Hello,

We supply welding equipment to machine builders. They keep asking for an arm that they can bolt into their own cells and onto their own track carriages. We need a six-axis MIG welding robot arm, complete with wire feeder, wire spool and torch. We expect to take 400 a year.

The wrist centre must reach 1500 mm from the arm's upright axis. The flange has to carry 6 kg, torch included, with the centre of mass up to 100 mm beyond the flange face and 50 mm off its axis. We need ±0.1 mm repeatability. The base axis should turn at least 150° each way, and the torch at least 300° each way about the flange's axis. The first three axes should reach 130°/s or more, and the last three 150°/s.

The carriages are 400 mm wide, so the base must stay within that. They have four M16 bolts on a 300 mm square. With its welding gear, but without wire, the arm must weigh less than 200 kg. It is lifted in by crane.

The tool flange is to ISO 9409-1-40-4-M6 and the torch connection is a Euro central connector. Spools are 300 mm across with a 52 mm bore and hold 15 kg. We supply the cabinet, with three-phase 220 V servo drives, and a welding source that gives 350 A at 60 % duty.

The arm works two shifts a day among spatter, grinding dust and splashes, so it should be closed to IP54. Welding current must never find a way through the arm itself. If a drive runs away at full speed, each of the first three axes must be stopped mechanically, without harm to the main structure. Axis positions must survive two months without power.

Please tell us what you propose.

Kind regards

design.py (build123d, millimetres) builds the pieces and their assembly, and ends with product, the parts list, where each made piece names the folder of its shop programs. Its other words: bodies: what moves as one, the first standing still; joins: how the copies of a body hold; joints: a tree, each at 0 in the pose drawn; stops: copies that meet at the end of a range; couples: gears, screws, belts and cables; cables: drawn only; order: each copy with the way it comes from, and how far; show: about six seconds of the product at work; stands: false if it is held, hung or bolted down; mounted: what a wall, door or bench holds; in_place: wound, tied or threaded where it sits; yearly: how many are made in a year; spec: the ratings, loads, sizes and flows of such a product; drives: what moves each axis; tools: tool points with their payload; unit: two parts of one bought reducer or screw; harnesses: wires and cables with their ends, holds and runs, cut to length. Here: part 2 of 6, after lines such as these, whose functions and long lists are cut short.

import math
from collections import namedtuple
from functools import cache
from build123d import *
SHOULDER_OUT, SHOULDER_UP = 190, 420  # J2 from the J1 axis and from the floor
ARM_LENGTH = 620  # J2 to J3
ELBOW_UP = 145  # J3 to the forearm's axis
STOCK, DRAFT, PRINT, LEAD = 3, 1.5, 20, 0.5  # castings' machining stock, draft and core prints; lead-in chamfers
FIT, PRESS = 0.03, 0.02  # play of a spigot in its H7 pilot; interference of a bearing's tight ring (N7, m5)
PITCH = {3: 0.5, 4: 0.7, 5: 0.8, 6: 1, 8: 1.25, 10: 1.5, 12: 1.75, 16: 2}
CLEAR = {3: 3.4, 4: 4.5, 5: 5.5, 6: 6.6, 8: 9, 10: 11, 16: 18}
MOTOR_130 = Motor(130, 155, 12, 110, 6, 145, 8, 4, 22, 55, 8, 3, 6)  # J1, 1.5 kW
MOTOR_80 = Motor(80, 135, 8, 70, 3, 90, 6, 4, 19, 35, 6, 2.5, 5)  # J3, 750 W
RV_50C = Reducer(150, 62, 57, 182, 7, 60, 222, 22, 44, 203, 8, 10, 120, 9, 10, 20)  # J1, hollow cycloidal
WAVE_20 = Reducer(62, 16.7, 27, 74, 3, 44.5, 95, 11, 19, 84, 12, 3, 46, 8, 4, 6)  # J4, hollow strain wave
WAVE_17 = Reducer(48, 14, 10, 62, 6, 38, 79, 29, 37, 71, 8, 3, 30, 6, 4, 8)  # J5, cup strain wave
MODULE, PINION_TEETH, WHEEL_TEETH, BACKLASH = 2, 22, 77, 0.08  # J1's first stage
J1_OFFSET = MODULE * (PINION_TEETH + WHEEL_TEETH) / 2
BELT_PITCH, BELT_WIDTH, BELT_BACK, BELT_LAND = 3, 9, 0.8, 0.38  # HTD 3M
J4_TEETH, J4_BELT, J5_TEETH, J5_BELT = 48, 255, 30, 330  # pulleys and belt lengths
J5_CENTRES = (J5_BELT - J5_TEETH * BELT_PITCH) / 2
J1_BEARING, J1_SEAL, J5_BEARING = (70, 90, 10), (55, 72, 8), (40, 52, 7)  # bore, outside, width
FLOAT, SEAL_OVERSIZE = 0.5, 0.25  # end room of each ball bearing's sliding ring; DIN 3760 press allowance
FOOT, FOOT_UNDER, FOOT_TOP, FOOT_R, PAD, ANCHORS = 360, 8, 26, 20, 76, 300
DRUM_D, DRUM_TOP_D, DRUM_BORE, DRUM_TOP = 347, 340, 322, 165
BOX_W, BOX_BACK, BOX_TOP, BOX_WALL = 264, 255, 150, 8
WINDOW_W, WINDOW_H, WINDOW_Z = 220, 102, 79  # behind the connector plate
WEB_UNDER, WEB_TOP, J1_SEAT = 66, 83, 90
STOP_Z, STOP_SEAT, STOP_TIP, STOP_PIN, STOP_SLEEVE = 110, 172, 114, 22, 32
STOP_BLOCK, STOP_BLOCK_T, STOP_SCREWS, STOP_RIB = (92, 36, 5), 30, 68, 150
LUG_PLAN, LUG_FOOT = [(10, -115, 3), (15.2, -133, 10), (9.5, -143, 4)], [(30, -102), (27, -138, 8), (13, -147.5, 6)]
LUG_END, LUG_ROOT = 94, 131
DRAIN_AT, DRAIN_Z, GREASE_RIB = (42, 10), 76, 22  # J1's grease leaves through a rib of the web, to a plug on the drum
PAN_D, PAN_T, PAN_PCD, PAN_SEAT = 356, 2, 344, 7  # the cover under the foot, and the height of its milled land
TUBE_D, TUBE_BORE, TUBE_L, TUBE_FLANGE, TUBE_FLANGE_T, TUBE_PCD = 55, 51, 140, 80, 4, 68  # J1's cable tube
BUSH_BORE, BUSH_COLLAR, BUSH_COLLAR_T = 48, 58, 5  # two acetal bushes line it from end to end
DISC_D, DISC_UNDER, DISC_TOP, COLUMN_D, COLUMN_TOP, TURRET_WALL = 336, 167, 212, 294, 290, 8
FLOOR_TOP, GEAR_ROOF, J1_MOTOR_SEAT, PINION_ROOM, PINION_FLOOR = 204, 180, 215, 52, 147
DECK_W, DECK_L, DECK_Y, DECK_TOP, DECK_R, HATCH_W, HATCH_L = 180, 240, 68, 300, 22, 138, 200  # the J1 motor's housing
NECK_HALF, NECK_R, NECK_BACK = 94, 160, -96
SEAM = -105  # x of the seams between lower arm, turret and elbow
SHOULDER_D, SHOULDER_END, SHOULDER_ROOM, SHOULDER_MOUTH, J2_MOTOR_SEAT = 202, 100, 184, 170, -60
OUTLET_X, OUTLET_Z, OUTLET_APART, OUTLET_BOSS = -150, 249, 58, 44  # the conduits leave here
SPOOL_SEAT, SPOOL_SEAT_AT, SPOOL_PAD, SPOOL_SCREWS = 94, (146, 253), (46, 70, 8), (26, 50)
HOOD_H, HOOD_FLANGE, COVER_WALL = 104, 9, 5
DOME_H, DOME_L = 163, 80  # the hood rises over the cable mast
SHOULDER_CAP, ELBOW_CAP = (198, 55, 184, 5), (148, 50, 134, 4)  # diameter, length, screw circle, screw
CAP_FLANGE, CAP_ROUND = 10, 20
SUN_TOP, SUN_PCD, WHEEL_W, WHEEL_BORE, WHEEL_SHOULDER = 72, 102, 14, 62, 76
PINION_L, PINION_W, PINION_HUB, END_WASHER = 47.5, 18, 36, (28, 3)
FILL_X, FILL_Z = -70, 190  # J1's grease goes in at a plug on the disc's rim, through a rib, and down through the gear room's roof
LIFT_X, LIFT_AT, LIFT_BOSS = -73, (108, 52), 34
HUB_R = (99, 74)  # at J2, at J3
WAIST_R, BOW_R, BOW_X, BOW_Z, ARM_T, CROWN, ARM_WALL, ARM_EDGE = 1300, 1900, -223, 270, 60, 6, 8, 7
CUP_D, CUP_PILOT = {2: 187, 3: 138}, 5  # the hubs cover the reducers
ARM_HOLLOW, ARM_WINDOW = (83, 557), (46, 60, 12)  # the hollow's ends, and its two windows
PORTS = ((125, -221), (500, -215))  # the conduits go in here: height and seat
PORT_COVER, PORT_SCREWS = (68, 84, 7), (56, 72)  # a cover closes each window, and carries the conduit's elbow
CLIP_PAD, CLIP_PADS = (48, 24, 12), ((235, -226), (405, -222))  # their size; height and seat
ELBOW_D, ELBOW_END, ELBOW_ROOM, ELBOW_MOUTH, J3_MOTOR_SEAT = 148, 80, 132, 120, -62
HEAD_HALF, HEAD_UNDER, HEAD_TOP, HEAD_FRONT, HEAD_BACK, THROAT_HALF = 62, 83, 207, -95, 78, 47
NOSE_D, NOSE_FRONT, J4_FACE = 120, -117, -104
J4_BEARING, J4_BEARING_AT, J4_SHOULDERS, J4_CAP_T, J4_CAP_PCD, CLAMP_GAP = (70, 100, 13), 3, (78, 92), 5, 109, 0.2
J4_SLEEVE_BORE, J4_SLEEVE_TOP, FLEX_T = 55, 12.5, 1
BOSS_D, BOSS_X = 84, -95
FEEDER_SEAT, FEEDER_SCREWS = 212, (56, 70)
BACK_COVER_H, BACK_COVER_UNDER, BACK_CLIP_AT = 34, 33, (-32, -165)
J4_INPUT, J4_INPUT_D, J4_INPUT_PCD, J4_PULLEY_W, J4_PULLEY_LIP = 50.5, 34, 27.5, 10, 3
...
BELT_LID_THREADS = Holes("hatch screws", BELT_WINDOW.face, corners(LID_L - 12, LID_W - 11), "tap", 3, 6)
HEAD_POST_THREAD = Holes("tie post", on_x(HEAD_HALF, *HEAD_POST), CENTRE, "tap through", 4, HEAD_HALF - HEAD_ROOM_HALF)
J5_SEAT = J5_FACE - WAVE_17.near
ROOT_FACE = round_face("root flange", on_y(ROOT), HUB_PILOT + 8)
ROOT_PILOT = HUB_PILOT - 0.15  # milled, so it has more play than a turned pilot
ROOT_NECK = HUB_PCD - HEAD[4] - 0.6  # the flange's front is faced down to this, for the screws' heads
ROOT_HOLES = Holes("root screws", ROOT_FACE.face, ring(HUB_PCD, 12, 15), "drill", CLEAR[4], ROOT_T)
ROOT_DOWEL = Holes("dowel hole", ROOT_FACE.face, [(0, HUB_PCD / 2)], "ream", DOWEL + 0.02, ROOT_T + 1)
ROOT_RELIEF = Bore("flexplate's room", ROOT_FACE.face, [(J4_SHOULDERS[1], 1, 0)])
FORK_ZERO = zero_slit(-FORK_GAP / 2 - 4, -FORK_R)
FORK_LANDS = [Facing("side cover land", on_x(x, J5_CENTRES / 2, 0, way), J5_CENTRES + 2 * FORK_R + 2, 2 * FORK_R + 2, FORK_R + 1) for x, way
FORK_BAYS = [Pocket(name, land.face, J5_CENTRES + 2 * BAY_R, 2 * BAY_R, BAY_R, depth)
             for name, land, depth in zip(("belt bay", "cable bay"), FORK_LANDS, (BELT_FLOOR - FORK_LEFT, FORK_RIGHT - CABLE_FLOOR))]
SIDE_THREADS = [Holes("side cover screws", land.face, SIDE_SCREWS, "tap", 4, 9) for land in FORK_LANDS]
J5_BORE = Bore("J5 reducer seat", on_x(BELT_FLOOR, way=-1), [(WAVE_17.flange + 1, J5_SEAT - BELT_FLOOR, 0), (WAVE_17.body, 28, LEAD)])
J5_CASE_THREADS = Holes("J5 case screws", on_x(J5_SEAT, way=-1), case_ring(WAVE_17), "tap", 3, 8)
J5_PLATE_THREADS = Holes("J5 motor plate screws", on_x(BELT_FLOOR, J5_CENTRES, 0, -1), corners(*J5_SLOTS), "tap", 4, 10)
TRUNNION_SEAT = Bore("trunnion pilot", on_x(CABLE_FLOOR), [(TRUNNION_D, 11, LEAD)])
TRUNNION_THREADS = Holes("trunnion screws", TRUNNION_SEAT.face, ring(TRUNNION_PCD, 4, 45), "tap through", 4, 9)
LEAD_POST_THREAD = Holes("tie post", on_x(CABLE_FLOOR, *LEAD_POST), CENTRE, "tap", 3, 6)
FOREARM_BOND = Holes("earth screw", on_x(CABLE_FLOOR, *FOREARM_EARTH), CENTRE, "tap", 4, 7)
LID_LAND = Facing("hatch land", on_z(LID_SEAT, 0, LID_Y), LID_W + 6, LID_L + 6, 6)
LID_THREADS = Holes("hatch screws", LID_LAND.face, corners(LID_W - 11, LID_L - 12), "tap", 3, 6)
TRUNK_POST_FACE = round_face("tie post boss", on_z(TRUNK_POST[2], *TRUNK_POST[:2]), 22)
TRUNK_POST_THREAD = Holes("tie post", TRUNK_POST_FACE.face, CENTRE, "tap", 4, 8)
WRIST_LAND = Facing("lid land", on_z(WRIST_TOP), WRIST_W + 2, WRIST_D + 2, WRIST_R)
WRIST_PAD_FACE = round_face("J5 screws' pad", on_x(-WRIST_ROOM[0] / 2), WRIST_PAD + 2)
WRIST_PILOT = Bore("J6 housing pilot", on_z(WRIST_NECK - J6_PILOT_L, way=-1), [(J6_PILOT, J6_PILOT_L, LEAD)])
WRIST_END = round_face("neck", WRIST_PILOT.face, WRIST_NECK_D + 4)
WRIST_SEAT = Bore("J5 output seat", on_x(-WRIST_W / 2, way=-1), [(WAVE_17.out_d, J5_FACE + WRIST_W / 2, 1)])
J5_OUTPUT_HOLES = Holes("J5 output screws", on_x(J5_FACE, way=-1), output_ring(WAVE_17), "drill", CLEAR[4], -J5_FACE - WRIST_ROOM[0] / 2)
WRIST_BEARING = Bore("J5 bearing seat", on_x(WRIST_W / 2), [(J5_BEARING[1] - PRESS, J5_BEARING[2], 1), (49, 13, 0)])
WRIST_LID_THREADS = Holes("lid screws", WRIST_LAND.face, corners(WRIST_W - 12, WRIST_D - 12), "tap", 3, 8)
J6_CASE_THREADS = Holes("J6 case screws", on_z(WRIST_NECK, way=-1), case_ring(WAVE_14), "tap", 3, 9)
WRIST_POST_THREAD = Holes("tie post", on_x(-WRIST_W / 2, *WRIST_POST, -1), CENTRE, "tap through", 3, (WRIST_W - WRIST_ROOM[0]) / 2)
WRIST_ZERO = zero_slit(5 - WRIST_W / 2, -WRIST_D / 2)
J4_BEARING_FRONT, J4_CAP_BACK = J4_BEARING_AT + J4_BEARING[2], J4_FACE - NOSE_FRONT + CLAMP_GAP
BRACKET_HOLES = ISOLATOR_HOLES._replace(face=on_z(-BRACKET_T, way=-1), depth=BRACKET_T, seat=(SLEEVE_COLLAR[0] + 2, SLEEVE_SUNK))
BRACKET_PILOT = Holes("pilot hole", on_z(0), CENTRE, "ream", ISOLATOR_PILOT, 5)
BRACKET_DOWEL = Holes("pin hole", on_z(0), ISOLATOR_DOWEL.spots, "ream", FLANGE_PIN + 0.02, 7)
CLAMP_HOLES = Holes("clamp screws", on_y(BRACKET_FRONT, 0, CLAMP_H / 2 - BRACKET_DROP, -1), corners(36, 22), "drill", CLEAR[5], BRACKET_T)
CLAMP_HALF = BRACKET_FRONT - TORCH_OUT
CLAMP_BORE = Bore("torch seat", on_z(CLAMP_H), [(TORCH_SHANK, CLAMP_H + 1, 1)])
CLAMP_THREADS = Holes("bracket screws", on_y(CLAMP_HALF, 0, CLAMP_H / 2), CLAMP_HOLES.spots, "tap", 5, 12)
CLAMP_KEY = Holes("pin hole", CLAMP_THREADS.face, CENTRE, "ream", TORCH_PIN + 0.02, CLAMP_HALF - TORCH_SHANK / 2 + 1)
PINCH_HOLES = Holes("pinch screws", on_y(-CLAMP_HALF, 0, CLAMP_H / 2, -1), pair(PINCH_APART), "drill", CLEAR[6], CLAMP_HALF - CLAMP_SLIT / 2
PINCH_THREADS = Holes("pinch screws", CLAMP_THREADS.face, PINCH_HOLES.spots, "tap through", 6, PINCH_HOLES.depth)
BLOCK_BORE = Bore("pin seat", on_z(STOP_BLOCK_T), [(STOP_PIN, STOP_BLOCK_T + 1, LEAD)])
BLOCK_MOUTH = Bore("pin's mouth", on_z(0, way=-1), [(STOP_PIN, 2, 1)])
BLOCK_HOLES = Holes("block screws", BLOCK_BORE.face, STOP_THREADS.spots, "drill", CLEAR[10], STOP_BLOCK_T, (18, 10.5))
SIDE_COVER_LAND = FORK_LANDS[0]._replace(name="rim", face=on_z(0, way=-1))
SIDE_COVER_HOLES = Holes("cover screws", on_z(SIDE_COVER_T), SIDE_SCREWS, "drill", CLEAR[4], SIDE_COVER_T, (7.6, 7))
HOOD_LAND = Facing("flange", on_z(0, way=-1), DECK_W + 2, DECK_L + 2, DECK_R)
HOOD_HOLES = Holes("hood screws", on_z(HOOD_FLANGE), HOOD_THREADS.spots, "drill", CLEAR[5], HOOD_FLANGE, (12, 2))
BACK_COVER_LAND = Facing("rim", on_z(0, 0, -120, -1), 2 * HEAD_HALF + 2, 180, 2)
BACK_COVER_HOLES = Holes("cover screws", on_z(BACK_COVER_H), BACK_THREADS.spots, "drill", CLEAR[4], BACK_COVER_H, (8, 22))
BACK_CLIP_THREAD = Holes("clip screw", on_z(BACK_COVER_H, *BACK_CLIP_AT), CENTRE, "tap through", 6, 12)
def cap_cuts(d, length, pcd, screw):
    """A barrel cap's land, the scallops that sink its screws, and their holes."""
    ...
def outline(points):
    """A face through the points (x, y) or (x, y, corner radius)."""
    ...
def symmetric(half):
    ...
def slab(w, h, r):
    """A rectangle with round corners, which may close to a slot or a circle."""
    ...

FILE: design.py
def disc(d):
    return slab(d, d, d / 2)


def prism(sketch, plane, height, taper=0, mode=Mode.ADD):
    return extrude(plane * sketch, height, dir=plane.z_dir, taper=taper, mode=mode)


def turned(profile, plane=Plane.XY, mode=Mode.ADD):
    """Revolves the points (diameter, height) or (diameter, height, corner radius) about the plane's normal."""
    section = Plane(plane.origin, plane.x_dir, -plane.y_dir) * outline([(d / 2, *rest) for d, *rest in profile])
    return revolve(section, Axis(plane.origin, plane.z_dir), mode=mode)


def sleeve(bore, d, start, end):
    return [(bore, start), (d, start), (d, end), (bore, end)]


def face_off(*facings):
    for f in facings:
        area = slab(f.w, f.h, f.r)
        prism(area - disc(f.island) if f.island else area, f.face, 3 * STOCK, mode=Mode.SUBTRACT)


def pocket(*pockets):
    for p in pockets:
        prism(slab(p.w, p.h, p.r), p.face, -p.depth, mode=Mode.SUBTRACT)


def bore(*bores):
    for b in bores:
        profile, top = [(0, 0)], 0
        for d, depth, lead in b.steps:
            profile += [(d + 2 * lead, -top)] * bool(lead) + [(d, -top - lead), (d, -depth)]
            top = depth
        turned(profile + [(0, -top)], b.face, Mode.SUBTRACT)


def groove(*grooves):
    for g in grooves:
        with BuildSketch() as track:
            if g.end - g.start == 360:
                Circle((g.pcd + g.w) / 2)
                Circle((g.pcd - g.w) / 2, mode=Mode.SUBTRACT)
            else:
                SlotArc(Edge.make_three_point_arc(*[polar(g.pcd / 2, a) for a in (g.start, (g.start + g.end) / 2, g.end)]), g.w)
        prism(track.face(), g.face, -g.depth, mode=Mode.SUBTRACT)


def pilot_hole(h):
    """Diameter and depth of the drilling under a thread or a reamed hole."""
    if h.kind == "ream":
        return round(h.d - 0.2, 1), h.depth + 1
    pitch = h.pitch or PITCH[h.d]
    return h.d - pitch, h.depth + 3 * pitch * (h.kind == "tap")


def drill(*patterns):
    for h in patterns:
        sunk = h.seat[1] if h.seat else 0
        full = sunk + PORT_THREAD if h.kind == "port" else h.depth
        profile = [(0, 0)] + ([(h.seat[0], 0), (h.seat[0], -sunk)] if h.seat else []) + [(h.d, -sunk), (h.d, -full)]
        if h.kind in ("tap", "ream", "port"):
            core, depth = pilot_hole(h)
            profile += [(core, -full), (core, -depth), (0, -depth - core / 2 * math.tan(math.radians(20)))]
        else:
            profile += [(0, -full)]
        tool = turned(profile, mode=Mode.PRIVATE)
        add([place * tool for place in spots(h)], mode=Mode.SUBTRACT)


def spots(holes, lift=0):
    """The places of a pattern's holes, lifted off its face."""
    return [holes.face.location * Pos(u, v, lift) for u, v in holes.spots]


def blend(part, radius):
    """Rounds the corners that the last feature made with the rest."""
    fillet(part.edges(Select.NEW), radius)


# ---------------------------------------------------------------- Castings: each has its outside with stock, and its cores
def grease_rib():
    half = GREASE_RIB / 2
    return symmetric([(half - 3, -half, 5), (half + 1, 0), (half - 3, half, 5)])


@cache
def base_outside():
    with BuildPart() as base:
        turned([(0, FOOT_UNDER), (DRUM_D + 1, FOOT_UNDER), (DRUM_TOP_D, DRUM_TOP + STOCK), (0, DRUM_TOP + STOCK)])
        with BuildPart() as rear_box:
            prism(slab(BOX_W, 180, 4), on_z(FOOT_UNDER, y=BOX_BACK + 5.5 - 90), BOX_TOP - FOOT_UNDER, 1.2)
            fillet(rear_box.faces().sort_by(Axis.Z)[-1].edges().sort_by(Axis.X)[::7], 8)
        blend(base, 6)
        prism(slab(FOOT, FOOT, FOOT_R), on_z(FOOT_UNDER), FOOT_TOP - FOOT_UNDER, DRAFT)
        turned([(0, FOOT_TOP - 1), (DRUM_D + 10, FOOT_TOP - 1), (DRUM_D + 10, FOOT_TOP), (DRUM_D + 0.2, FOOT_TOP, 5), (DRUM_D - 2, FOOT_TOP + 8), (0, FOOT_TOP + 8)])
        prism(disc(PAN_D + 2), on_z(FOOT_UNDER, way=-1), FOOT_UNDER - PAN_SEAT + STOCK, 3)
        for x, y in corners(FOOT - PAD - 2, FOOT - PAD - 2):
            prism(slab(PAD, PAD, FOOT_R - 1), on_z(FOOT_UNDER, x, y, -1), FOOT_UNDER + STOCK, 3)
        turned([(0, J1_SEAT + CUP_PILOT + STOCK), (164, J1_SEAT + CUP_PILOT + STOCK), (166, WEB_TOP, 5), (DRUM_BORE, WEB_TOP, 6), (DRUM_BORE + 4, DRUM_TOP + 4), (0, DRUM_TOP + 4)], mode=Mode.SUBTRACT)
        for x, _ in STOP_THREADS.spots:
            prism(slab(26, 18, 5), on_z(WEB_TOP - 1, x, STOP_RIB + 9), BOX_TOP - WEB_TOP, 1.2)
        prism(grease_rib(), on_x(RV_50C.out_d / 2, DRAIN_AT[1], DRAIN_Z), 90)
    return base.part


@cache
def base_cores():
    with BuildPart() as core:
        prism(slab(BOX_W - 2 * BOX_WALL - 6, BOX_TOP - FOOT_UNDER - 2 * BOX_WALL, 8), on_y(60, z=WINDOW_Z), BOX_BACK - 18 - 60)
        fillet(core.faces().sort_by(Axis.Y)[-1].edges(), 4)
        turned(sleeve(0, DRUM_TOP_D + 2, WEB_UNDER + 4, DRUM_TOP), mode=Mode.SUBTRACT)
        turned([(0, -7), (DRUM_BORE + 5, -7), (DRUM_BORE + 8, FOOT_UNDER), (DRUM_BORE + 5, WEB_UNDER + 4, 8), (0, WEB_UNDER + 4)])
        prism(slab(WINDOW_W, WINDOW_H, 8), on_y(BOX_BACK - 20, z=WINDOW_Z), 50)
        prism(slab(150, 198, 75), on_z(WEB_UNDER + 4, y=24, way=-1), 4 + STOCK, 10, Mode.SUBTRACT)
        prism(grease_rib(), on_x(60, DRAIN_AT[1], DRAIN_Z), 110, mode=Mode.SUBTRACT)
        prism(slab(STOP_BLOCK[0] + 8, 2 * (BOX_TOP - STOP_Z) - 10, 6), on_y(STOP_SEAT + STOCK, z=STOP_Z + 13, way=-1), 14, mode=Mode.SUBTRACT)
    return [core.part]


def make_base():
    with BuildPart() as base:
        add(base_outside())
        add(base_cores(), mode=Mode.SUBTRACT)
        face_off(BASE_SOLE, BASE_RIM, BASE_BACK, BASE_BOSS, PAN_LAND)
        turned([(DRUM_TOP_D - 2 * LEAD - 2, 1), (DRUM_TOP_D + 2, 1), (DRUM_TOP_D + 2, -LEAD - 1)], BASE_RIM.face, Mode.SUBTRACT)
        pocket(BASE_UNDER, STOP_LAND)
        bore(BASE_SEAT, TUBE_ORING, STOP_WAY)
        groove(BASE_ORING)
        drill(ANCHOR_HOLES, FOOT_DOWELS, J1_CARRIER_HOLES, TUBE_THREADS, BASE_TIE, EARTH_THREAD, BASE_DRAIN, BASE_PORT, PANEL_THREADS, STOP_THREADS, PAN_THREADS, BASE_NOTCH)
    return base.part


def neck_plan(wall):
    """The turret's neck: round in front like the disc, and bowed behind for draft."""
    half, back = NECK_HALF - wall, NECK_BACK - wall
    with BuildSketch() as plan:
        Circle(NECK_R - wall)
        with Locations((0, back - 700)):
            Circle(700, mode=Mode.INTERSECT)
        Rectangle(2 * half, 2 * DISC_D, mode=Mode.INTERSECT)
        fillet(plan.vertices(), 14 - wall / 2)
    return plan.face()


@cache
def turret_outside():
    barrel = on_x(0, -SHOULDER_OUT, SHOULDER_UP)
    with BuildPart() as turret:
        turned([(0, J1_CASE_SEAT - STOCK), (RV_50C.flange, J1_CASE_SEAT - STOCK), (RV_50C.flange, DISC_UNDER, 4), (DISC_D, DISC_UNDER), (DISC_D, DISC_TOP, 4),
                (COLUMN_D, DISC_TOP + 2, 6), (COLUMN_D - 4, COLUMN_TOP, 14), (0, COLUMN_TOP + 5)])
        prism(neck_plan(0), on_z(DISC_UNDER), SHOULDER_UP - DISC_UNDER - 10)
        blend(turret, 4)
        turned([(0, SEAM - STOCK), (2 * HUB_R[0], SEAM - STOCK), (SHOULDER_D, 0, 100), (SHOULDER_CAP[0], SHOULDER_END + STOCK), (0, SHOULDER_END + STOCK)], barrel)
        blend(turret, 6)
        deck = symmetric([(0, -DECK_L / 2 - 2), (DECK_W / 2, -DECK_L / 2, DECK_R), (DECK_W / 2, DECK_L / 2, DECK_R), (0, DECK_L / 2 + 2)])
        prism(deck, on_z(DISC_UNDER, y=DECK_Y), DECK_TOP + STOCK - DISC_UNDER)
        blend(turret, 4)
        prism(slab(OUTLET_APART + OUTLET_BOSS + 2, OUTLET_BOSS + 2, OUTLET_BOSS / 2 + 1), on_x(OUTLET_X + 35, 0, OUTLET_Z, -1), 35 + STOCK, DRAFT)
        blend(turret, 3)
        turned([(0, PINION_FLOOR - 8), (PINION_ROOM + 14, PINION_FLOOR - 8, 8), (PINION_ROOM + 14, DISC_UNDER), (0, DISC_UNDER)], on_z(0, y=J1_OFFSET))
        prism(slab(*SPOOL_PAD), on_x(SPOOL_SEAT - 10, *SPOOL_SEAT_AT), 10 + STOCK, 3)
        with BuildPart() as lug:
            prism(symmetric(LUG_FOOT), on_z(LUG_ROOT), DISC_UNDER - LUG_ROOT + 1)
            prism(symmetric(LUG_PLAN), on_z(LUG_END), DISC_UNDER - LUG_END)
            blend(lug, 3)
        half, end = LIFT_BOSS / 2, LIFT_AT[0] + LIFT_BOSS / 2
        prism(symmetric([(0, -half - 3), (end, -half, half - 1), (end, half, half - 1), (0, half + 3)]), on_z(COLUMN_TOP - 6, y=LIFT_AT[1]), DECK_TOP + STOCK - COLUMN_TOP + 6)
    return turret.part


@cache
def turret_cores():
    inside, low = COLUMN_D - 2 * TURRET_WALL, DISC_UNDER + TURRET_WALL
    with BuildPart() as room:
        turned([(0, FLOOR_TOP), (224, FLOOR_TOP, 5), (228, low, 5), (DISC_D - 2 * TURRET_WALL, low, 6), (DISC_D - 2 * TURRET_WALL, DISC_TOP - TURRET_WALL, 6),
                (inside, DISC_TOP - 6, 10), (inside - 4, COLUMN_TOP - TURRET_WALL, 6), (0, COLUMN_TOP - 3)])
        for side in (-1, 1):
            prism(slab(60, 26, 13), on_z(DECK_TOP - 34, side * (LIFT_AT[0] + 17), LIFT_AT[1]), 30, mode=Mode.SUBTRACT)
        prism(slab(GREASE_RIB - 2, 36, 8), on_x(-DISC_D / 2, 0, FILL_Z - 8), 62, mode=Mode.SUBTRACT)
        prism(slab(DECK_W - 2 * TURRET_WALL, 156, 14), on_z(J1_MOTOR_SEAT + STOCK, y=102), 66)
        prism(slab(HATCH_W, HATCH_L, 16), on_z(COLUMN_TOP - 20, y=DECK_Y), 70)
        prism(slab(MOTOR_130.frame + 8, 160, 14), on_z(low - 1, y=110), J1_MOTOR_SEAT + STOCK - low + 1, mode=Mode.SUBTRACT)
        turned([(0, GEAR_ROOF - STOCK), (PINION_ROOM - 2 * STOCK, GEAR_ROOF - STOCK), (PINION_ROOM - 2 * STOCK, J1_MOTOR_SEAT - 4), (MOTOR_130.pilot - 2 * STOCK, J1_MOTOR_SEAT - 4, 3),
                (MOTOR_130.pilot - 2 * STOCK, DECK_TOP), (0, DECK_TOP)], on_z(0, y=J1_OFFSET))
        turned(sleeve(0, TUBE_D - STOCK, GEAR_ROOF - STOCK, J1_MOTOR_SEAT))
        turned(sleeve(0, BUSH_COLLAR + 8, FLOOR_TOP, J1_MOTOR_SEAT + 2 * STOCK))
        prism(slab(28, 34, 8), TURRET_PAD.face.offset(-20), 19, 3, Mode.SUBTRACT)
        prism(split(neck_plan(TURRET_WALL), on_x(J2_MOTOR_SEAT + 12), mode=Mode.PRIVATE).face(), on_z(DISC_TOP - 11), 179)
        turned([(0, J2_MOTOR_SEAT + STOCK), (SHOULDER_ROOM, J2_MOTOR_SEAT + STOCK, 5), (SHOULDER_ROOM, SHOULDER_END + 45), (0, SHOULDER_END + 45)],
               on_x(0, -SHOULDER_OUT, SHOULDER_UP))
        boss = SHOULDER_CAP[2] - SHOULDER_MOUTH
        for screw in spots(SHOULDER_CAP_THREADS):  # the rim is as thin as the barrel that feeds it, with a boss for each screw
            turned([(0, STOCK), (boss, STOCK), (boss, -18), (boss / 3, -30), (0, -30)], Plane(screw), Mode.SUBTRACT)
        prism(disc(MOTOR_130.pilot - 2 * STOCK), on_x(SEAM - 40, -SHOULDER_OUT, SHOULDER_UP), 100)
    with BuildPart() as gear_room:
        turned([(0, J1_CASE_SEAT - 55), (RV_50C.body - 8, J1_CASE_SEAT - 53), (RV_50C.body - 8, GEAR_ROOF - STOCK, 4), (0, GEAR_ROOF - STOCK)])
    with BuildPart() as relief:  # thins the metal under the J1 motor's seat
        prism(symmetric([(30, 137, 8), (42, 108, 6), (62, 98, 6), (62, 181, 10)]), on_z(DISC_UNDER - 1), 25)
        fillet(relief.faces().sort_by(Axis.Z)[-1].edges(), 4)
    return [room.part, gear_room.part, relief.part]


def make_turret():
    with BuildPart() as turret:
        add(turret_outside())
        add(turret_cores(), mode=Mode.SUBTRACT)
        face_off(TURRET_SKIRT, DECK, SHOULDER_FACE, SHOULDER_RIM, OUTLET_FACE, SPOOL_FACE, *LIFT_FACES)
        pocket(J1_MOTOR_LAND, TURRET_PAD)
        bore(GEAR_ROOM, J1_MOTOR_BORE, SHOULDER_BORE, J2_MOTOR_LAND)
        drill(J1_CASE_THREADS, J1_MOTOR_THREADS, TURRET_TIE, J1_FILL, J1_PORT, HOOD_THREADS, J2_CASE_THREADS, J2_MOTOR_THREADS)
        drill(SHOULDER_CAP_THREADS, J2_PORT, OUTLET_THREADS, SPOOL_THREADS, *LIFT_THREADS, *TURRET_NOTCHES)
    return turret.part


WAIST_Z = ((WAIST_R + HUB_R[0]) ** 2 - (WAIST_R + HUB_R[1]) ** 2 + ARM_LENGTH ** 2) / (2 * ARM_LENGTH)
WAIST_Y = math.sqrt((WAIST_R + HUB_R[0]) ** 2 - WAIST_Z ** 2)
BOW_AXIS = Axis((BOW_X + BOW_R, 0, BOW_Z), (0, 1, 0))


def arm_side_view():
    """Two hubs, joined by hollow arcs that touch both."""
    (y2, z2), (y3, z3) = ((WAIST_Y * r / (WAIST_R + r), z + (WAIST_Z - z) * r / (WAIST_R + r)) for r, z in zip(HUB_R, (0, ARM_LENGTH)))
    with BuildSketch() as view:
        with BuildLine():
            ThreePointArc((-y2, z2), (0, -HUB_R[0]), (y2, z2))
            ThreePointArc((y2, z2), (WAIST_Y - WAIST_R, WAIST_Z), (y3, z3))
            ThreePointArc((y3, z3), (0, ARM_LENGTH + HUB_R[1]), (-y3, z3))
            ThreePointArc((-y3, z3), (WAIST_R - WAIST_Y, WAIST_Z), (-y2, z2))
        make_face()
    return view.face()


@cache
def lower_arm_outside():
    inner, half = BOW_X + ARM_T, HUB_R[0] + 6
    with BuildPart() as arm:
        with BuildSketch(on_z(BOW_Z), mode=Mode.PRIVATE) as section:
            with BuildLine():
                ThreePointArc((BOW_X + CROWN, -half), (BOW_X, 0), (BOW_X + CROWN, half))
                ThreePointArc((inner - CROWN, -half), (inner, 0), (inner - CROWN, half))
                for y in (-half, half):
                    Line((BOW_X + CROWN, y), (inner - CROWN, y))
            make_face()
        revolve(section.sketch.rotate(BOW_AXIS, -14), BOW_AXIS, 30)
        prism(arm_side_view(), on_x(BOW_X - 10), 160, mode=Mode.INTERSECT)
        fillet([e for face in arm.faces().filter_by(GeomType.CYLINDER, reverse=True) for e in face.edges()], ARM_EDGE)
        for r, z in zip(HUB_R, (0, ARM_LENGTH)):
            prism(disc(2 * r), on_x(SEAM - 1 + STOCK, 0, z, -1), 64 if z == 0 else 50)
        for z, x in CLIP_PADS:
            prism(slab(*CLIP_PAD), on_x(x - 2, 8, z), 12)
        w, h = PORT_COVER[0] / 2 + 1, PORT_COVER[1] / 2 + 1
        for z, x in PORTS:
            prism(symmetric([(0, -h - 1, 100), (w, -h, 8), (w, h, 8), (0, h + 1, 100)]), on_x(x - 2, 0, z), 20)
    return arm.part


def arm_half_width(z):
    return WAIST_Y - math.sqrt(WAIST_R ** 2 - (z - WAIST_Z) ** 2)


def arm_hollow(z):
    """The section of the lower arm's hollow at a height."""
    x = BOW_X + ARM_T / 2 + (z - BOW_Z) ** 2 / (2 * BOW_R)
    return on_z(z, x) * slab(ARM_T - 2 * ARM_WALL, 2 * (arm_half_width(z) - ARM_WALL), 8)


@cache
def lower_arm_cores():
    low, high = ARM_HOLLOW
    with BuildPart() as core:
        loft([arm_hollow(low + (high - low) * k / 4) for k in range(5)])
        fillet([e for end in core.faces().filter_by(Plane.XY) for e in end.edges()], 4)
        for z, x in PORTS:
            prism(slab(*PORT_COVER), on_x(x, 0, z), 15, mode=Mode.SUBTRACT)
            prism(slab(*ARM_WINDOW), on_x(x - 40, 0, z), 70)
        prism(disc(12), BOND_THREAD.face.offset(STOCK), -20, mode=Mode.SUBTRACT)
    return [core.part]


def make_lower_arm():
    with BuildPart() as arm:
        add(lower_arm_outside())
        add(lower_arm_cores(), mode=Mode.SUBTRACT)
        for hub in (J2_HUB, J3_HUB):
            face_off(hub.rim)
            bore(hub.cup, hub.recess)
            groove(hub.oring, hub.stop)
            drill(hub.bolts, hub.port, hub.notch)
        face_off(*CLIP_FACES, *PORT_LANDS)
        pocket(BOND_LAND)
        drill(*PORT_THREADS, BOND_THREAD, *CLIP_THREADS)
    return arm.part


def head_corners(half, top, throat, under, r):
    """Half the elbow seen from behind: the square J4 head on its narrower throat."""
    return [(throat, under, r), (throat, HEAD_UNDER + (HEAD_HALF - half) - 8, 4), (half, HEAD_UNDER + (HEAD_HALF - half), 5), (half, top, r)]


def head_section(*sizes):
    return symmetric(head_corners(*sizes))


@cache
def elbow_outside():
    section = head_section(HEAD_HALF, HEAD_TOP, THROAT_HALF, 8, 10)
    with BuildPart() as elbow:
        prism(slab(2 * HEAD_HALF, HEAD_TOP - HEAD_UNDER, 10), on_y(0, 0, ELBOW_UP, -1), -HEAD_FRONT, 1.1)
        fillet(elbow.faces().sort_by(Axis.Y)[0].edges(), 2)
        prism(section, on_y(0, way=-1), ELBOW_D / 2 - 1, 1.1)
        prism(section, Plane((0, 0, 0), (-1, 0, 0), (0, 1, 0)), HEAD_BACK + STOCK, 1.1)
        prism(disc(NOSE_D), on_y(HEAD_FRONT + 3, 0, ELBOW_UP, -1), HEAD_FRONT + 3 - NOSE_FRONT + STOCK, 1.1)
        turned([(0, SEAM - STOCK), (ELBOW_D, SEAM - STOCK), (ELBOW_D, ELBOW_END + STOCK), (0, ELBOW_END + STOCK)], on_x(0))
        turned([(0, BOSS_X - STOCK - 1), (BOSS_D, BOSS_X - STOCK, 6), (BOSS_D, -50), (0, -50)], on_x(0, 0, ELBOW_UP))
        blend(elbow, 4)
        prism(symmetric([(38, -46, 8), (39, 0), (38, 46, 8)]), on_z(HEAD_TOP - 5), FEEDER_SEAT + STOCK - HEAD_TOP + 5)
    return elbow.part


@cache
def elbow_cores():
    with BuildPart() as core:
        prism(head_section(HEAD_ROOM_HALF, 186, 40, 52, 8), on_y(HEAD_BACK + 40, way=-1), HEAD_BACK + 40 - HEAD_ROOM_FRONT)
        fillet(core.faces().sort_by(Axis.Y)[0].edges(), 3)
        for ledge in J4_LEDGES:
            x, _, z = ledge.face.origin
            prism(slab(30, 34, 5), on_y(J4_LEDGE + STOCK, math.copysign(49, x), z, -1), 40, mode=Mode.SUBTRACT)
        turned([(0, SEAM - 35), (MOTOR_80.pilot - 2 * STOCK, SEAM - 35), (MOTOR_80.pilot - 2 * STOCK, J3_MOTOR_SEAT + STOCK), (ELBOW_ROOM, J3_MOTOR_SEAT + STOCK, 5),
                (ELBOW_ROOM, ELBOW_END - 30), (ELBOW_MOUTH, ELBOW_END - 18), (ELBOW_MOUTH, ELBOW_END + 40), (0, ELBOW_END + 40)], on_x(0))
        prism(disc(WAVE_20.body - 2 * STOCK), on_y(NOSE_FRONT - 35, 0, ELBOW_UP), 80)
        turned([(0, BOSS_X + 12), (BOSS_D - 24, BOSS_X + 12, 3), (BOSS_D - 24, -40), (0, -40)], on_x(0, 0, ELBOW_UP))
    return [core.part]

def make_elbow_housing():
    with BuildPart() as elbow:
        add(elbow_outside())
        add(elbow_cores(), mode=Mode.SUBTRACT)
        face_off(ELBOW_FACE, ELBOW_RIM, BOSS_FACE, NOSE_FACE, ELBOW_BACK, FEEDER_FACE)
        bore(ELBOW_BORE, J3_MOTOR_LAND, NOSE_BORE)
        pocket(*J4_LEDGES, BELT_LID_LAND, BELT_WINDOW)
        groove(J3_MOTOR_ORING)
        drill(J4_CAP_THREADS, BELT_LID_THREADS, HEAD_POST_THREAD)
        drill(J3_CASE_THREADS, J3_MOTOR_THREADS, ELBOW_CAP_THREADS, J3_PORT, BOSS_THREAD, J4_CASE_THREADS, BACK_THREADS, J4_PLATE_THREADS, FEEDER_THREADS, ELBOW_NOTCH)
    return elbow.part


def forearm_flare(wall):
    """The round tube swells to the fork's square. Rows: y, left side, right side, half height, corner radius."""
    r = TUBE_FRONT_D / 2
    rows = [(FLARE, -r + 1, r - 1, r - 1, r - 2), (235, -r - 1, r + 0.5, r + 0.5, 42), (195, -52, 47, 48, 32), (155, -60, 48, 50, 20), (J5_CENTRES, -63, 48, 51, 16)]
    return [on_y(y, (left + right) / 2) * slab(right - left - 2 * wall, 2 * (half - wall), corner - wall) for y, left, right, half, corner in rows]


@cache
def forearm_outside():
    with BuildPart() as forearm:
        prism(slab(J5_CENTRES + 2 * FORK_R, 2 * FORK_R, FORK_R), on_x(FORK_LEFT - STOCK, J5_CENTRES / 2), FORK_RIGHT - FORK_LEFT + 2 * STOCK)
        loft(forearm_flare(0))
        turned([(0, 200), (TUBE_FRONT_D, 200), (TUBE_FRONT_D, FLARE + 10), (TUBE_ROOT_D, ROOT - ROOT_T - 2.5, 3), (HUB_PILOT + 5, ROOT - ROOT_T - 2), (HUB_PILOT + 5, ROOT + STOCK),
                (0, ROOT + STOCK)], on_y(0))
        front, back = (2 * (FLUTE_OFF + FLUTE_DEPTH) - d for d in (TUBE_FRONT_D, TUBE_ROOT_D))
        for angle in FLUTE_AT:
            turned([(0, FLARE + 12), (front - 5, FLARE + 12), (front, FLARE + 30), (back, ROOT - FLUTE_END - 50), (back - 5, ROOT - FLUTE_END), (0, ROOT - FLUTE_END)],
                   on_y(0, *polar(FLUTE_OFF, angle)), Mode.SUBTRACT)
        prism(slab(LID_W + 3, LID_L + 3, 8), on_z(LID_SEAT - 20, 0, LID_Y), 20 + STOCK, 3)
        for way in (1, -1):
            prism(slab(FORK_GAP, 2 * FORK_THROAT, 5), on_z(0, way=way), FORK_R + 1, -1.2, Mode.SUBTRACT)
    return forearm.part


@cache
def forearm_cores():
    bore_d = TUBE_FRONT_D - 2 * FOREARM_WALL
    with BuildPart() as core:
        loft(forearm_flare(FOREARM_WALL))
        prism(slab(86, 200, 4), on_z(-60, -5, 200), 103, mode=Mode.INTERSECT)
        prism(slab(84, 76, 10), on_y(FORK_THROAT + 10, -5), 50)
        turned([(0, 210), (bore_d - 2, 210), (bore_d, FLARE + 10), (bore_d + 3, ROOT - 40), (ROOT_BORE, ROOT - 20), (ROOT_BORE, ROOT + 50), (0, ROOT + 50)], on_y(0))
        prism(slab(52, 46, 5), on_x(FORK_LEFT - 30, J5_CENTRES), 70)
        prism(slab(66, 52, 22), on_x(FORK_RIGHT + 30, J5_CENTRES + 5, 0, -1), 55)
        prism(slab(*LID_WINDOW), on_z(30, 0, LID_Y), 50, DRAFT)
        prism(disc(18), TRUNK_POST_FACE.face.offset(-15), 15 + STOCK, 3, Mode.SUBTRACT)
    with BuildPart() as j5_core:
        turned([(0, FORK_LEFT - 25), (WAVE_17.flange - 8, FORK_LEFT - 24), (WAVE_17.flange - 8, J5_SEAT - STOCK, 3), (WAVE_17.body - 8, J5_SEAT - STOCK), (WAVE_17.body - 8, -20),
                (TRUNNION_D - 8, 20), (TRUNNION_D - 8, FORK_RIGHT + 24), (0, FORK_RIGHT + 25)], on_x(0))
    return [core.part, j5_core.part]


def make_forearm():
    with BuildPart() as forearm:
        add(forearm_outside())
        add(forearm_cores(), mode=Mode.SUBTRACT)
        face_off(ROOT_FACE, *FORK_LANDS, LID_LAND, TRUNK_POST_FACE)
        pocket(*FORK_BAYS, FORK_ZERO)
        turned([(ROOT_PILOT, 1), (ROOT_PILOT, -ROOT_T), (ROOT_NECK, -ROOT_T), (ROOT_NECK, -ROOT_T - 6), (ROOT_FACE.w, -ROOT_T - 6), (ROOT_FACE.w, 1)], ROOT_FACE.face, Mode.SUBTRACT)
        bore(ROOT_RELIEF, J5_BORE, TRUNNION_SEAT)
        drill(ROOT_HOLES, ROOT_DOWEL, FOREARM_BOND, *SIDE_THREADS, J5_CASE_THREADS, J5_PLATE_THREADS, TRUNNION_THREADS, LEAD_POST_THREAD, LID_THREADS, TRUNK_POST_THREAD)
    return forearm.part


def wrist_section(w, d, r):
    """The cheeks are drafted from their middle."""
    corner = w / 2 - d / 2 * math.tan(math.radians(1.2))
    return symmetric([(corner, -d / 2, r), (w / 2, 0, w / 2), (corner, d / 2, r)])


@cache
def wrist_outside():
    end = WRIST_NECK - J6_PILOT_L - STOCK
    rows = [(WRIST_UNDER, WRIST_W, WRIST_D, WRIST_R), *WRIST_BLEND, (end, WRIST_NECK_D, WRIST_NECK_D, WRIST_NECK_D / 2 - 1)]
    with BuildPart() as wrist:
        prism(wrist_section(WRIST_W, WRIST_D, WRIST_R), on_z(WRIST_UNDER), WRIST_TOP + STOCK - WRIST_UNDER)
        loft([on_z(z) * wrist_section(*section) for z, *section in rows])
    return wrist.part


@cache
def wrist_core():
    wide, narrow = WRIST_FUNNEL
    with BuildPart() as core:
        prism(slab(*WRIST_ROOM), on_z(wide), WRIST_TOP + STOCK + PRINT - wide)
        loft([on_z(wide) * slab(*WRIST_ROOM), on_z(narrow) * slab(*MOTOR_WELL)])
        prism(slab(*MOTOR_WELL), on_z(narrow, way=-1), narrow - WRIST_NECK + J6_PILOT_L + STOCK + PRINT)
        prism(disc(WRIST_BEARING.steps[1][0] - 2 * STOCK), on_x(0), WRIST_W / 2 + PRINT)
        prism(disc(WRIST_PAD), WRIST_PAD_FACE.face, STOCK, 45, Mode.SUBTRACT)
    return core.part


def make_wrist_body():
    with BuildPart() as wrist:
        add(wrist_outside())
        add(wrist_core(), mode=Mode.SUBTRACT)
        face_off(WRIST_LAND, WRIST_END, WRIST_PAD_FACE)
        bore(WRIST_PILOT, WRIST_SEAT, WRIST_BEARING)
        pocket(WRIST_ZERO)
        drill(J5_OUTPUT_HOLES, WRIST_LID_THREADS, J6_CASE_THREADS, WRIST_POST_THREAD)
    return wrist.part


# ---------------------------------------------------------------- Cast covers
def cap_outside(d, length, *_):
    return round_piece([(0, -STOCK), (d, -STOCK), (d - 2 * length * math.tan(math.radians(DRAFT)), length - 1, CAP_ROUND), (0, length)])


def cap_core(d, length, pcd, _):
    top = length - COVER_WALL
    with BuildPart() as core:
        turned([(0, -STOCK), (d - 13, -STOCK), (d - 15, top - 1, CAP_ROUND - COVER_WALL), (0, top)])
        with PolarLocations(pcd / 2, 4), Locations((0, 0, -STOCK)):
            Cone(10, 11, length, align=(Align.CENTER, Align.CENTER, Align.MIN), mode=Mode.SUBTRACT)
        prism(disc(d - 13), on_z(-STOCK, way=-1), PRINT, 5)
    return core.part


def barrel_cap(sizes):
    rim, scallops, holes = cap_cuts(*sizes)
    with BuildPart() as cap:
        add(cap_outside(*sizes))
        add(cap_core(*sizes), mode=Mode.SUBTRACT)
        face_off(rim)
        pocket(*scallops)
        drill(holes)
    return cap.part


def make_shoulder_cap():
    return barrel_cap(SHOULDER_CAP)


def make_elbow_cap():
    return barrel_cap(ELBOW_CAP)


def hood_shell(w, l, r, less, edge):
    """A low part over the motor and a dome over the mast, both drafted; less: how far under the hood's crown."""
    low, high, step = HOOD_H - less, DOME_H - less, DOME_L - 0.6 * less - HATCH_L / 2 - 8
    side_view = outline([(-l, -STOCK), (l, -STOCK), (l, low), (step + 25, low, 32 - edge), (step, high, edge), (-l, high)])
    with BuildPart() as shell:
        prism(slab(w, l, r), on_z(-STOCK), DOME_H + 2 * STOCK, 1.1)
        prism(side_view, on_x(-w), 2 * w, mode=Mode.INTERSECT)
        crown = [face for face in shell.faces() if face.normal_at().Z > 0.1]
        fillet([e for face in crown for e in face.edges() if sum(e in other.edges() for other in crown) == 1], edge - 4)
    return shell.part


def hood_outside():
    with BuildPart() as hood:
        add(hood_shell(HATCH_W + 4 + 2 * COVER_WALL, HATCH_L + 6 + 2 * COVER_WALL, 23, 0, 16))
        prism(slab(DECK_W, DECK_L, DECK_R), on_z(-STOCK), HOOD_FLANGE + STOCK, DRAFT)
        fillet(hood.faces().filter_by(Plane.XY).sort_by(Axis.Z)[1].inner_wires()[0].edges(), 2)
    return hood.part


def hood_core():
    mouth = HATCH_W + 4, HATCH_L + 6, 18
    with BuildPart() as core:
        add(hood_shell(*mouth, COVER_WALL, 16 - COVER_WALL))
        prism(slab(*mouth), on_z(-STOCK, way=-1), PRINT, 5)
    return core.part


def make_hood():
    with BuildPart() as hood:
        add(hood_outside())
        add(hood_core(), mode=Mode.SUBTRACT)
        face_off(HOOD_LAND)
        drill(HOOD_HOLES)
    return hood.part


BACK_COVER_PARTING = Plane((0, 0, -STOCK), (-1, 0, 0), (0, 0, 1))
BACK_RIM, BACK_MOUTH = (HEAD_HALF - 1.5, HEAD_TOP - 1.5, THROAT_HALF - 1.5, BACK_COVER_UNDER, 8), (54, 187, 40, 51, 8)


def back_cover_outside():
    with BuildPart() as cover:
        prism(head_section(*BACK_RIM), BACK_COVER_PARTING, BACK_COVER_H + STOCK, DRAFT)
        fillet(cover.faces().sort_by(Axis.Z)[-1].edges(), 3)
    return cover.part


def back_cover_core():
    with BuildPart() as core:
        mouth = head_section(*BACK_MOUTH)
        prism(mouth, BACK_COVER_PARTING, BACK_COVER_H + STOCK - COVER_WALL, DRAFT)
        fillet(core.faces().sort_by(Axis.Z)[-1].edges(), 3)
        prism(disc(20), on_z(BACK_COVER_H, *BACK_CLIP_AT, -1), BACK_CLIP_THREAD.depth, 8, Mode.SUBTRACT)
        blend(core, 3)
        prism(mouth, on_z(-STOCK, way=-1), PRINT, 5)
    return core.part


def make_back_cover():
    with BuildPart() as cover:
        add(back_cover_outside())
        add(back_cover_core(), mode=Mode.SUBTRACT)
        face_off(BACK_COVER_LAND)
        drill(BACK_COVER_HOLES, BACK_CLIP_THREAD)
    return cover.part


def fork_oval(r):
    return slab(J5_CENTRES + 2 * r, 2 * r, r)


def side_cover_outside():
    with BuildPart() as cover:
        prism(fork_oval(FORK_R), on_z(-STOCK), SIDE_COVER_T + STOCK, DRAFT)
        fillet(cover.faces().sort_by(Axis.Z)[-1].edges(), SIDE_COVER_EDGE)
    return cover.part


def side_cover_core():
    with BuildPart() as core:
        prism(fork_oval(BAY_R), on_z(-STOCK), SIDE_COVER_T + STOCK - SIDE_COVER_WALL, DRAFT)
        fillet(core.faces().sort_by(Axis.Z)[-1].edges(), 3)
        prism(fork_oval(BAY_R), on_z(-STOCK, way=-1), PRINT, 5)
    return core.part


def make_side_cover():
    with BuildPart() as cover:
        add(side_cover_outside())
        add(side_cover_core(), mode=Mode.SUBTRACT)
        face_off(SIDE_COVER_LAND)
        drill(SIDE_COVER_HOLES)
    return cover.part


# ---------------------------------------------------------------- Milled pieces
def make_j1_stop_block():
    with BuildPart() as block:
        prism(slab(*STOP_BLOCK), Plane.XY, STOP_BLOCK_T)
        bore(BLOCK_BORE, BLOCK_MOUTH)
        drill(BLOCK_HOLES)
    return block.part


BRACKET_SECTION = [(BRACKET_BACK, 0), (BRACKET_FRONT, 0, 10), (BRACKET_FRONT, -BRACKET_DROP), (BRACKET_FRONT + BRACKET_T, -BRACKET_DROP),
                   (BRACKET_FRONT + BRACKET_T, -BRACKET_T, 12), (BRACKET_BACK, -BRACKET_T)]


def make_torch_bracket():
    with BuildPart() as bracket:
        prism(outline(BRACKET_SECTION), on_x(-BRACKET_W / 2), BRACKET_W)
        drill(BRACKET_HOLES, BRACKET_PILOT, BRACKET_DOWEL, CLAMP_HOLES)
    return bracket.part


def clamp_plan(side):
    return Pocket("outline", on_z(CLAMP_H, y=side * (CLAMP_HALF + CLAMP_SLIT / 2) / 2), CLAMP_W, CLAMP_HALF - CLAMP_SLIT / 2, 2, CLAMP_H)


def clamp_half(side, *patterns):
    plan = clamp_plan(side)
    with BuildPart() as clamp:
        prism(slab(plan.w, plan.h, plan.r), plan.face, -CLAMP_H)
        bore(CLAMP_BORE)
        drill(*patterns)
    return clamp.part


def make_torch_clamp():
    return clamp_half(1, CLAMP_THREADS, PINCH_THREADS, CLAMP_KEY)


def make_torch_clamp_cap():
    return clamp_half(-1, PINCH_HOLES)


# ---------------------------------------------------------------- Turned pieces: outside and inside, each from the low end up
Profile = namedtuple("Profile", "outside inside")
WHEEL_HUB = GEAR_ROOF - J1_SEAT - SUN_TOP
WHEEL_L = WHEEL_HUB + J1_BEARING[2]
TRUNNION_STEP = WRIST_W / 2 + FLOAT - CABLE_FLOOR
TRUNNION_END = TRUNNION_STEP - FLOAT - J5_BEARING[2]
CABLE_TUBE = Profile([(TUBE_FLANGE, -TUBE_FLANGE_T), (TUBE_FLANGE, 0), (TUBE_D, 0), (TUBE_D, TUBE_L - 2), (TUBE_D - 1.5, TUBE_L)],
                     [(TUBE_BORE + 1, -TUBE_FLANGE_T), (TUBE_BORE, LEAD - TUBE_FLANGE_T), (TUBE_BORE, TUBE_L - LEAD), (TUBE_BORE + 0.6, TUBE_L)])
J1_STOP_PIN = Profile([(STOP_PIN - 2, STOP_TIP - STOP_SEAT), (STOP_PIN - FIT, STOP_TIP - STOP_SEAT + 1), (STOP_PIN - FIT, 4), (STOP_PIN + 2 * PRESS, 6),
                       (STOP_PIN + 2 * PRESS, STOP_BLOCK_T), (STOP_PIN + 6, STOP_BLOCK_T), (STOP_PIN + 6, STOP_BLOCK_T + 2)], [(0, STOP_TIP - STOP_SEAT), (0, STOP_BLOCK_T + 2)])
BUSH_L = (TUBE_L + TUBE_FLANGE_T - 1) / 2
TUBE_BUSH = Profile([(TUBE_BORE - 0.6, -BUSH_L), (TUBE_BORE - 0.1, 1 - BUSH_L), (TUBE_BORE - 0.1, -21), (TUBE_BORE + 0.1, -20), (TUBE_BORE + 0.1, 0), (BUSH_COLLAR, 0), (BUSH_COLLAR, BUSH_COLLAR_T)],
                    [(BUSH_BORE + 0.6, -BUSH_L), (BUSH_BORE, 1 - BUSH_L), (BUSH_BORE, -1), (BUSH_BORE + 2, 2.5), (BUSH_COLLAR - 3, BUSH_COLLAR_T)])
CENTRE_GEAR = Profile([(MODULE * (WHEEL_TEETH + 2), 0), (MODULE * (WHEEL_TEETH + 2), WHEEL_W), (WHEEL_SHOULDER, WHEEL_W), (WHEEL_SHOULDER, WHEEL_HUB),
                       (J1_BEARING[0] + PRESS, WHEEL_HUB), (J1_BEARING[0] + PRESS, WHEEL_L - 1), (J1_BEARING[0] - 1, WHEEL_L)],
                      [(WHEEL_BORE + 1, 0), (WHEEL_BORE, LEAD), (WHEEL_BORE, WHEEL_L)])
PINION = Profile([(MODULE * (PINION_TEETH + 2), 0), (MODULE * (PINION_TEETH + 2), PINION_W), (PINION_HUB, PINION_W), (PINION_HUB, PINION_L)],
                 [(MOTOR_130.shaft + 0.02, 0), (MOTOR_130.shaft + 0.02, PINION_L - 1), (MOTOR_130.shaft + 2, PINION_L)])
SHAFT_WASHER = Profile([(END_WASHER[0], 0), (END_WASHER[0], END_WASHER[1])], [(CLEAR[6], 0), (CLEAR[6], END_WASHER[1])])
J4_PULLEY_D = J4_TEETH * BELT_PITCH / math.pi - 2 * BELT_LAND
J4_PULLEY = Profile([(40, -J4_PULLEY_LIP), (40, 0), (J4_PULLEY_D, 0), (J4_PULLEY_D, J4_PULLEY_W)],
                    [(J4_INPUT_D + 1, -J4_PULLEY_LIP), (J4_INPUT_D, LEAD - J4_PULLEY_LIP), (J4_INPUT_D, 0), (21, 0), (21, J4_PULLEY_W)])
J4_JOURNAL, J4_SLEEVE_END, HUB_END = J4_BEARING[0] - 0.01, 0.5 - WAVE_20.start, J4_SLEEVE_TOP + 0.5
J4_HUB = Profile([(J4_JOURNAL - 1, HUB_END), (J4_JOURNAL, HUB_END + LEAD), (J4_JOURNAL, J4_BEARING_FRONT), (J4_SHOULDERS[0], J4_BEARING_FRONT), (J4_SHOULDERS[0], J4_BEARING_FRONT + 1),
                  (J4_SHOULDERS[1] - 1, J4_BEARING_FRONT + 1), (J4_SHOULDERS[1] - 1, HUB_BACK), (NOSE_D, HUB_BACK), (NOSE_D, HUB_RIM - 1), (NOSE_D - 2, HUB_RIM)],
                 [(J4_SLEEVE_BORE, HUB_END), (J4_SLEEVE_BORE, HUB_BACK), (J4_SLEEVE_BORE + 1, HUB_BACK + 0.5), (J4_BEARING[0] + 1, HUB_BACK + 0.5), (J4_BEARING[0] + 1, HUB_T - 1),
                  (J4_SHOULDERS[1], HUB_T - 1), (J4_SHOULDERS[1], HUB_T), (HUB_PILOT, HUB_T), (HUB_PILOT, HUB_RIM - LEAD), (HUB_PILOT + 1, HUB_RIM)])
J4_SLEEVE = Profile([(J4_SHOULDERS[0], J4_SLEEVE_END), (J4_SHOULDERS[0], J4_BEARING_AT), (J4_JOURNAL, J4_BEARING_AT), (J4_JOURNAL, J4_SLEEVE_TOP - LEAD), (J4_JOURNAL - 1, J4_SLEEVE_TOP)],
                    [(WAVE_20.out_d + 1, J4_SLEEVE_END), (WAVE_20.out_d + 1, 0.5), (J4_SLEEVE_BORE, 0.5), (J4_SLEEVE_BORE, J4_SLEEVE_TOP - LEAD), (J4_SLEEVE_BORE + 1, J4_SLEEVE_TOP)])
J4_CAP = Profile([(NOSE_D - 1, J4_CAP_BACK), (NOSE_D, J4_CAP_BACK + LEAD), (NOSE_D, J4_BEARING_FRONT + J4_CAP_T)],
                 [(J4_BEARING[1] + 1, J4_CAP_BACK), (J4_BEARING[1] + FIT, J4_CAP_BACK + LEAD), (J4_BEARING[1] + FIT, J4_BEARING_FRONT), (J4_SHOULDERS[1], J4_BEARING_FRONT),
                  (J4_SHOULDERS[1], J4_BEARING_FRONT + J4_CAP_T)])
J4_SPACER = Profile([(J4_SLEEVE_BORE - 1.4, 0), (J4_SLEEVE_BORE - 0.4, LEAD), (J4_SLEEVE_BORE - 0.4, HUB_T - LEAD), (J4_SLEEVE_BORE - 1.4, HUB_T)],
                    [(LINER_D, 0), (LINER_D, HUB_T - LEAD), (LINER_D + 1, HUB_T)])
J4_LINER = Profile([(LINER_D - 0.4, -LINER_L), (LINER_D - 0.4, -LINER_SEAT - 1), (LINER_D - 0.1, -LINER_SEAT), (LINER_D - 0.1, 0), (LINER_FLANGE, 0), (LINER_FLANGE, LINER_FLANGE_T)],
                   [(LINER_BORE + 0.6, -LINER_L), (LINER_BORE, 1 - LINER_L), (LINER_BORE, 1), (LINER_BORE + 4, LINER_FLANGE_T)])
TRUNNION = Profile([(J5_BEARING[0] - 1, TRUNNION_END), (J5_BEARING[0] - 0.01, TRUNNION_END + 1), (J5_BEARING[0] - 0.01, TRUNNION_STEP), (TRUNNION_D - 1, TRUNNION_STEP),
                    (TRUNNION_D - FIT, TRUNNION_STEP + LEAD), (TRUNNION_D - FIT, 0), (TRUNNION_FLANGE, 0), (TRUNNION_FLANGE, TRUNNION_T)],
                   [(TRUNNION_BORE + 1, TRUNNION_END), (TRUNNION_BORE, TRUNNION_END + LEAD), (TRUNNION_BORE, TRUNNION_T - LEAD), (TRUNNION_BORE + 1, TRUNNION_T)])
TRUNNION_BUSH_L = TRUNNION_T - TRUNNION_END + 1
TRUNNION_BUSH = Profile([(TRUNNION_BORE - 0.6, -TRUNNION_BUSH_L), (TRUNNION_BORE + 0.1, 1 - TRUNNION_BUSH_L), (TRUNNION_BORE + 0.1, 0), (TRUNNION_BORE + 8, 0), (TRUNNION_BORE + 8, 2)],
                        [(TRUNNION_BORE - 2, -TRUNNION_BUSH_L), (TRUNNION_BORE - 4, 2 - TRUNNION_BUSH_L), (TRUNNION_BORE - 4, -2), (TRUNNION_BORE - 2.6, 0.5), (TRUNNION_BORE + 1, 2)])
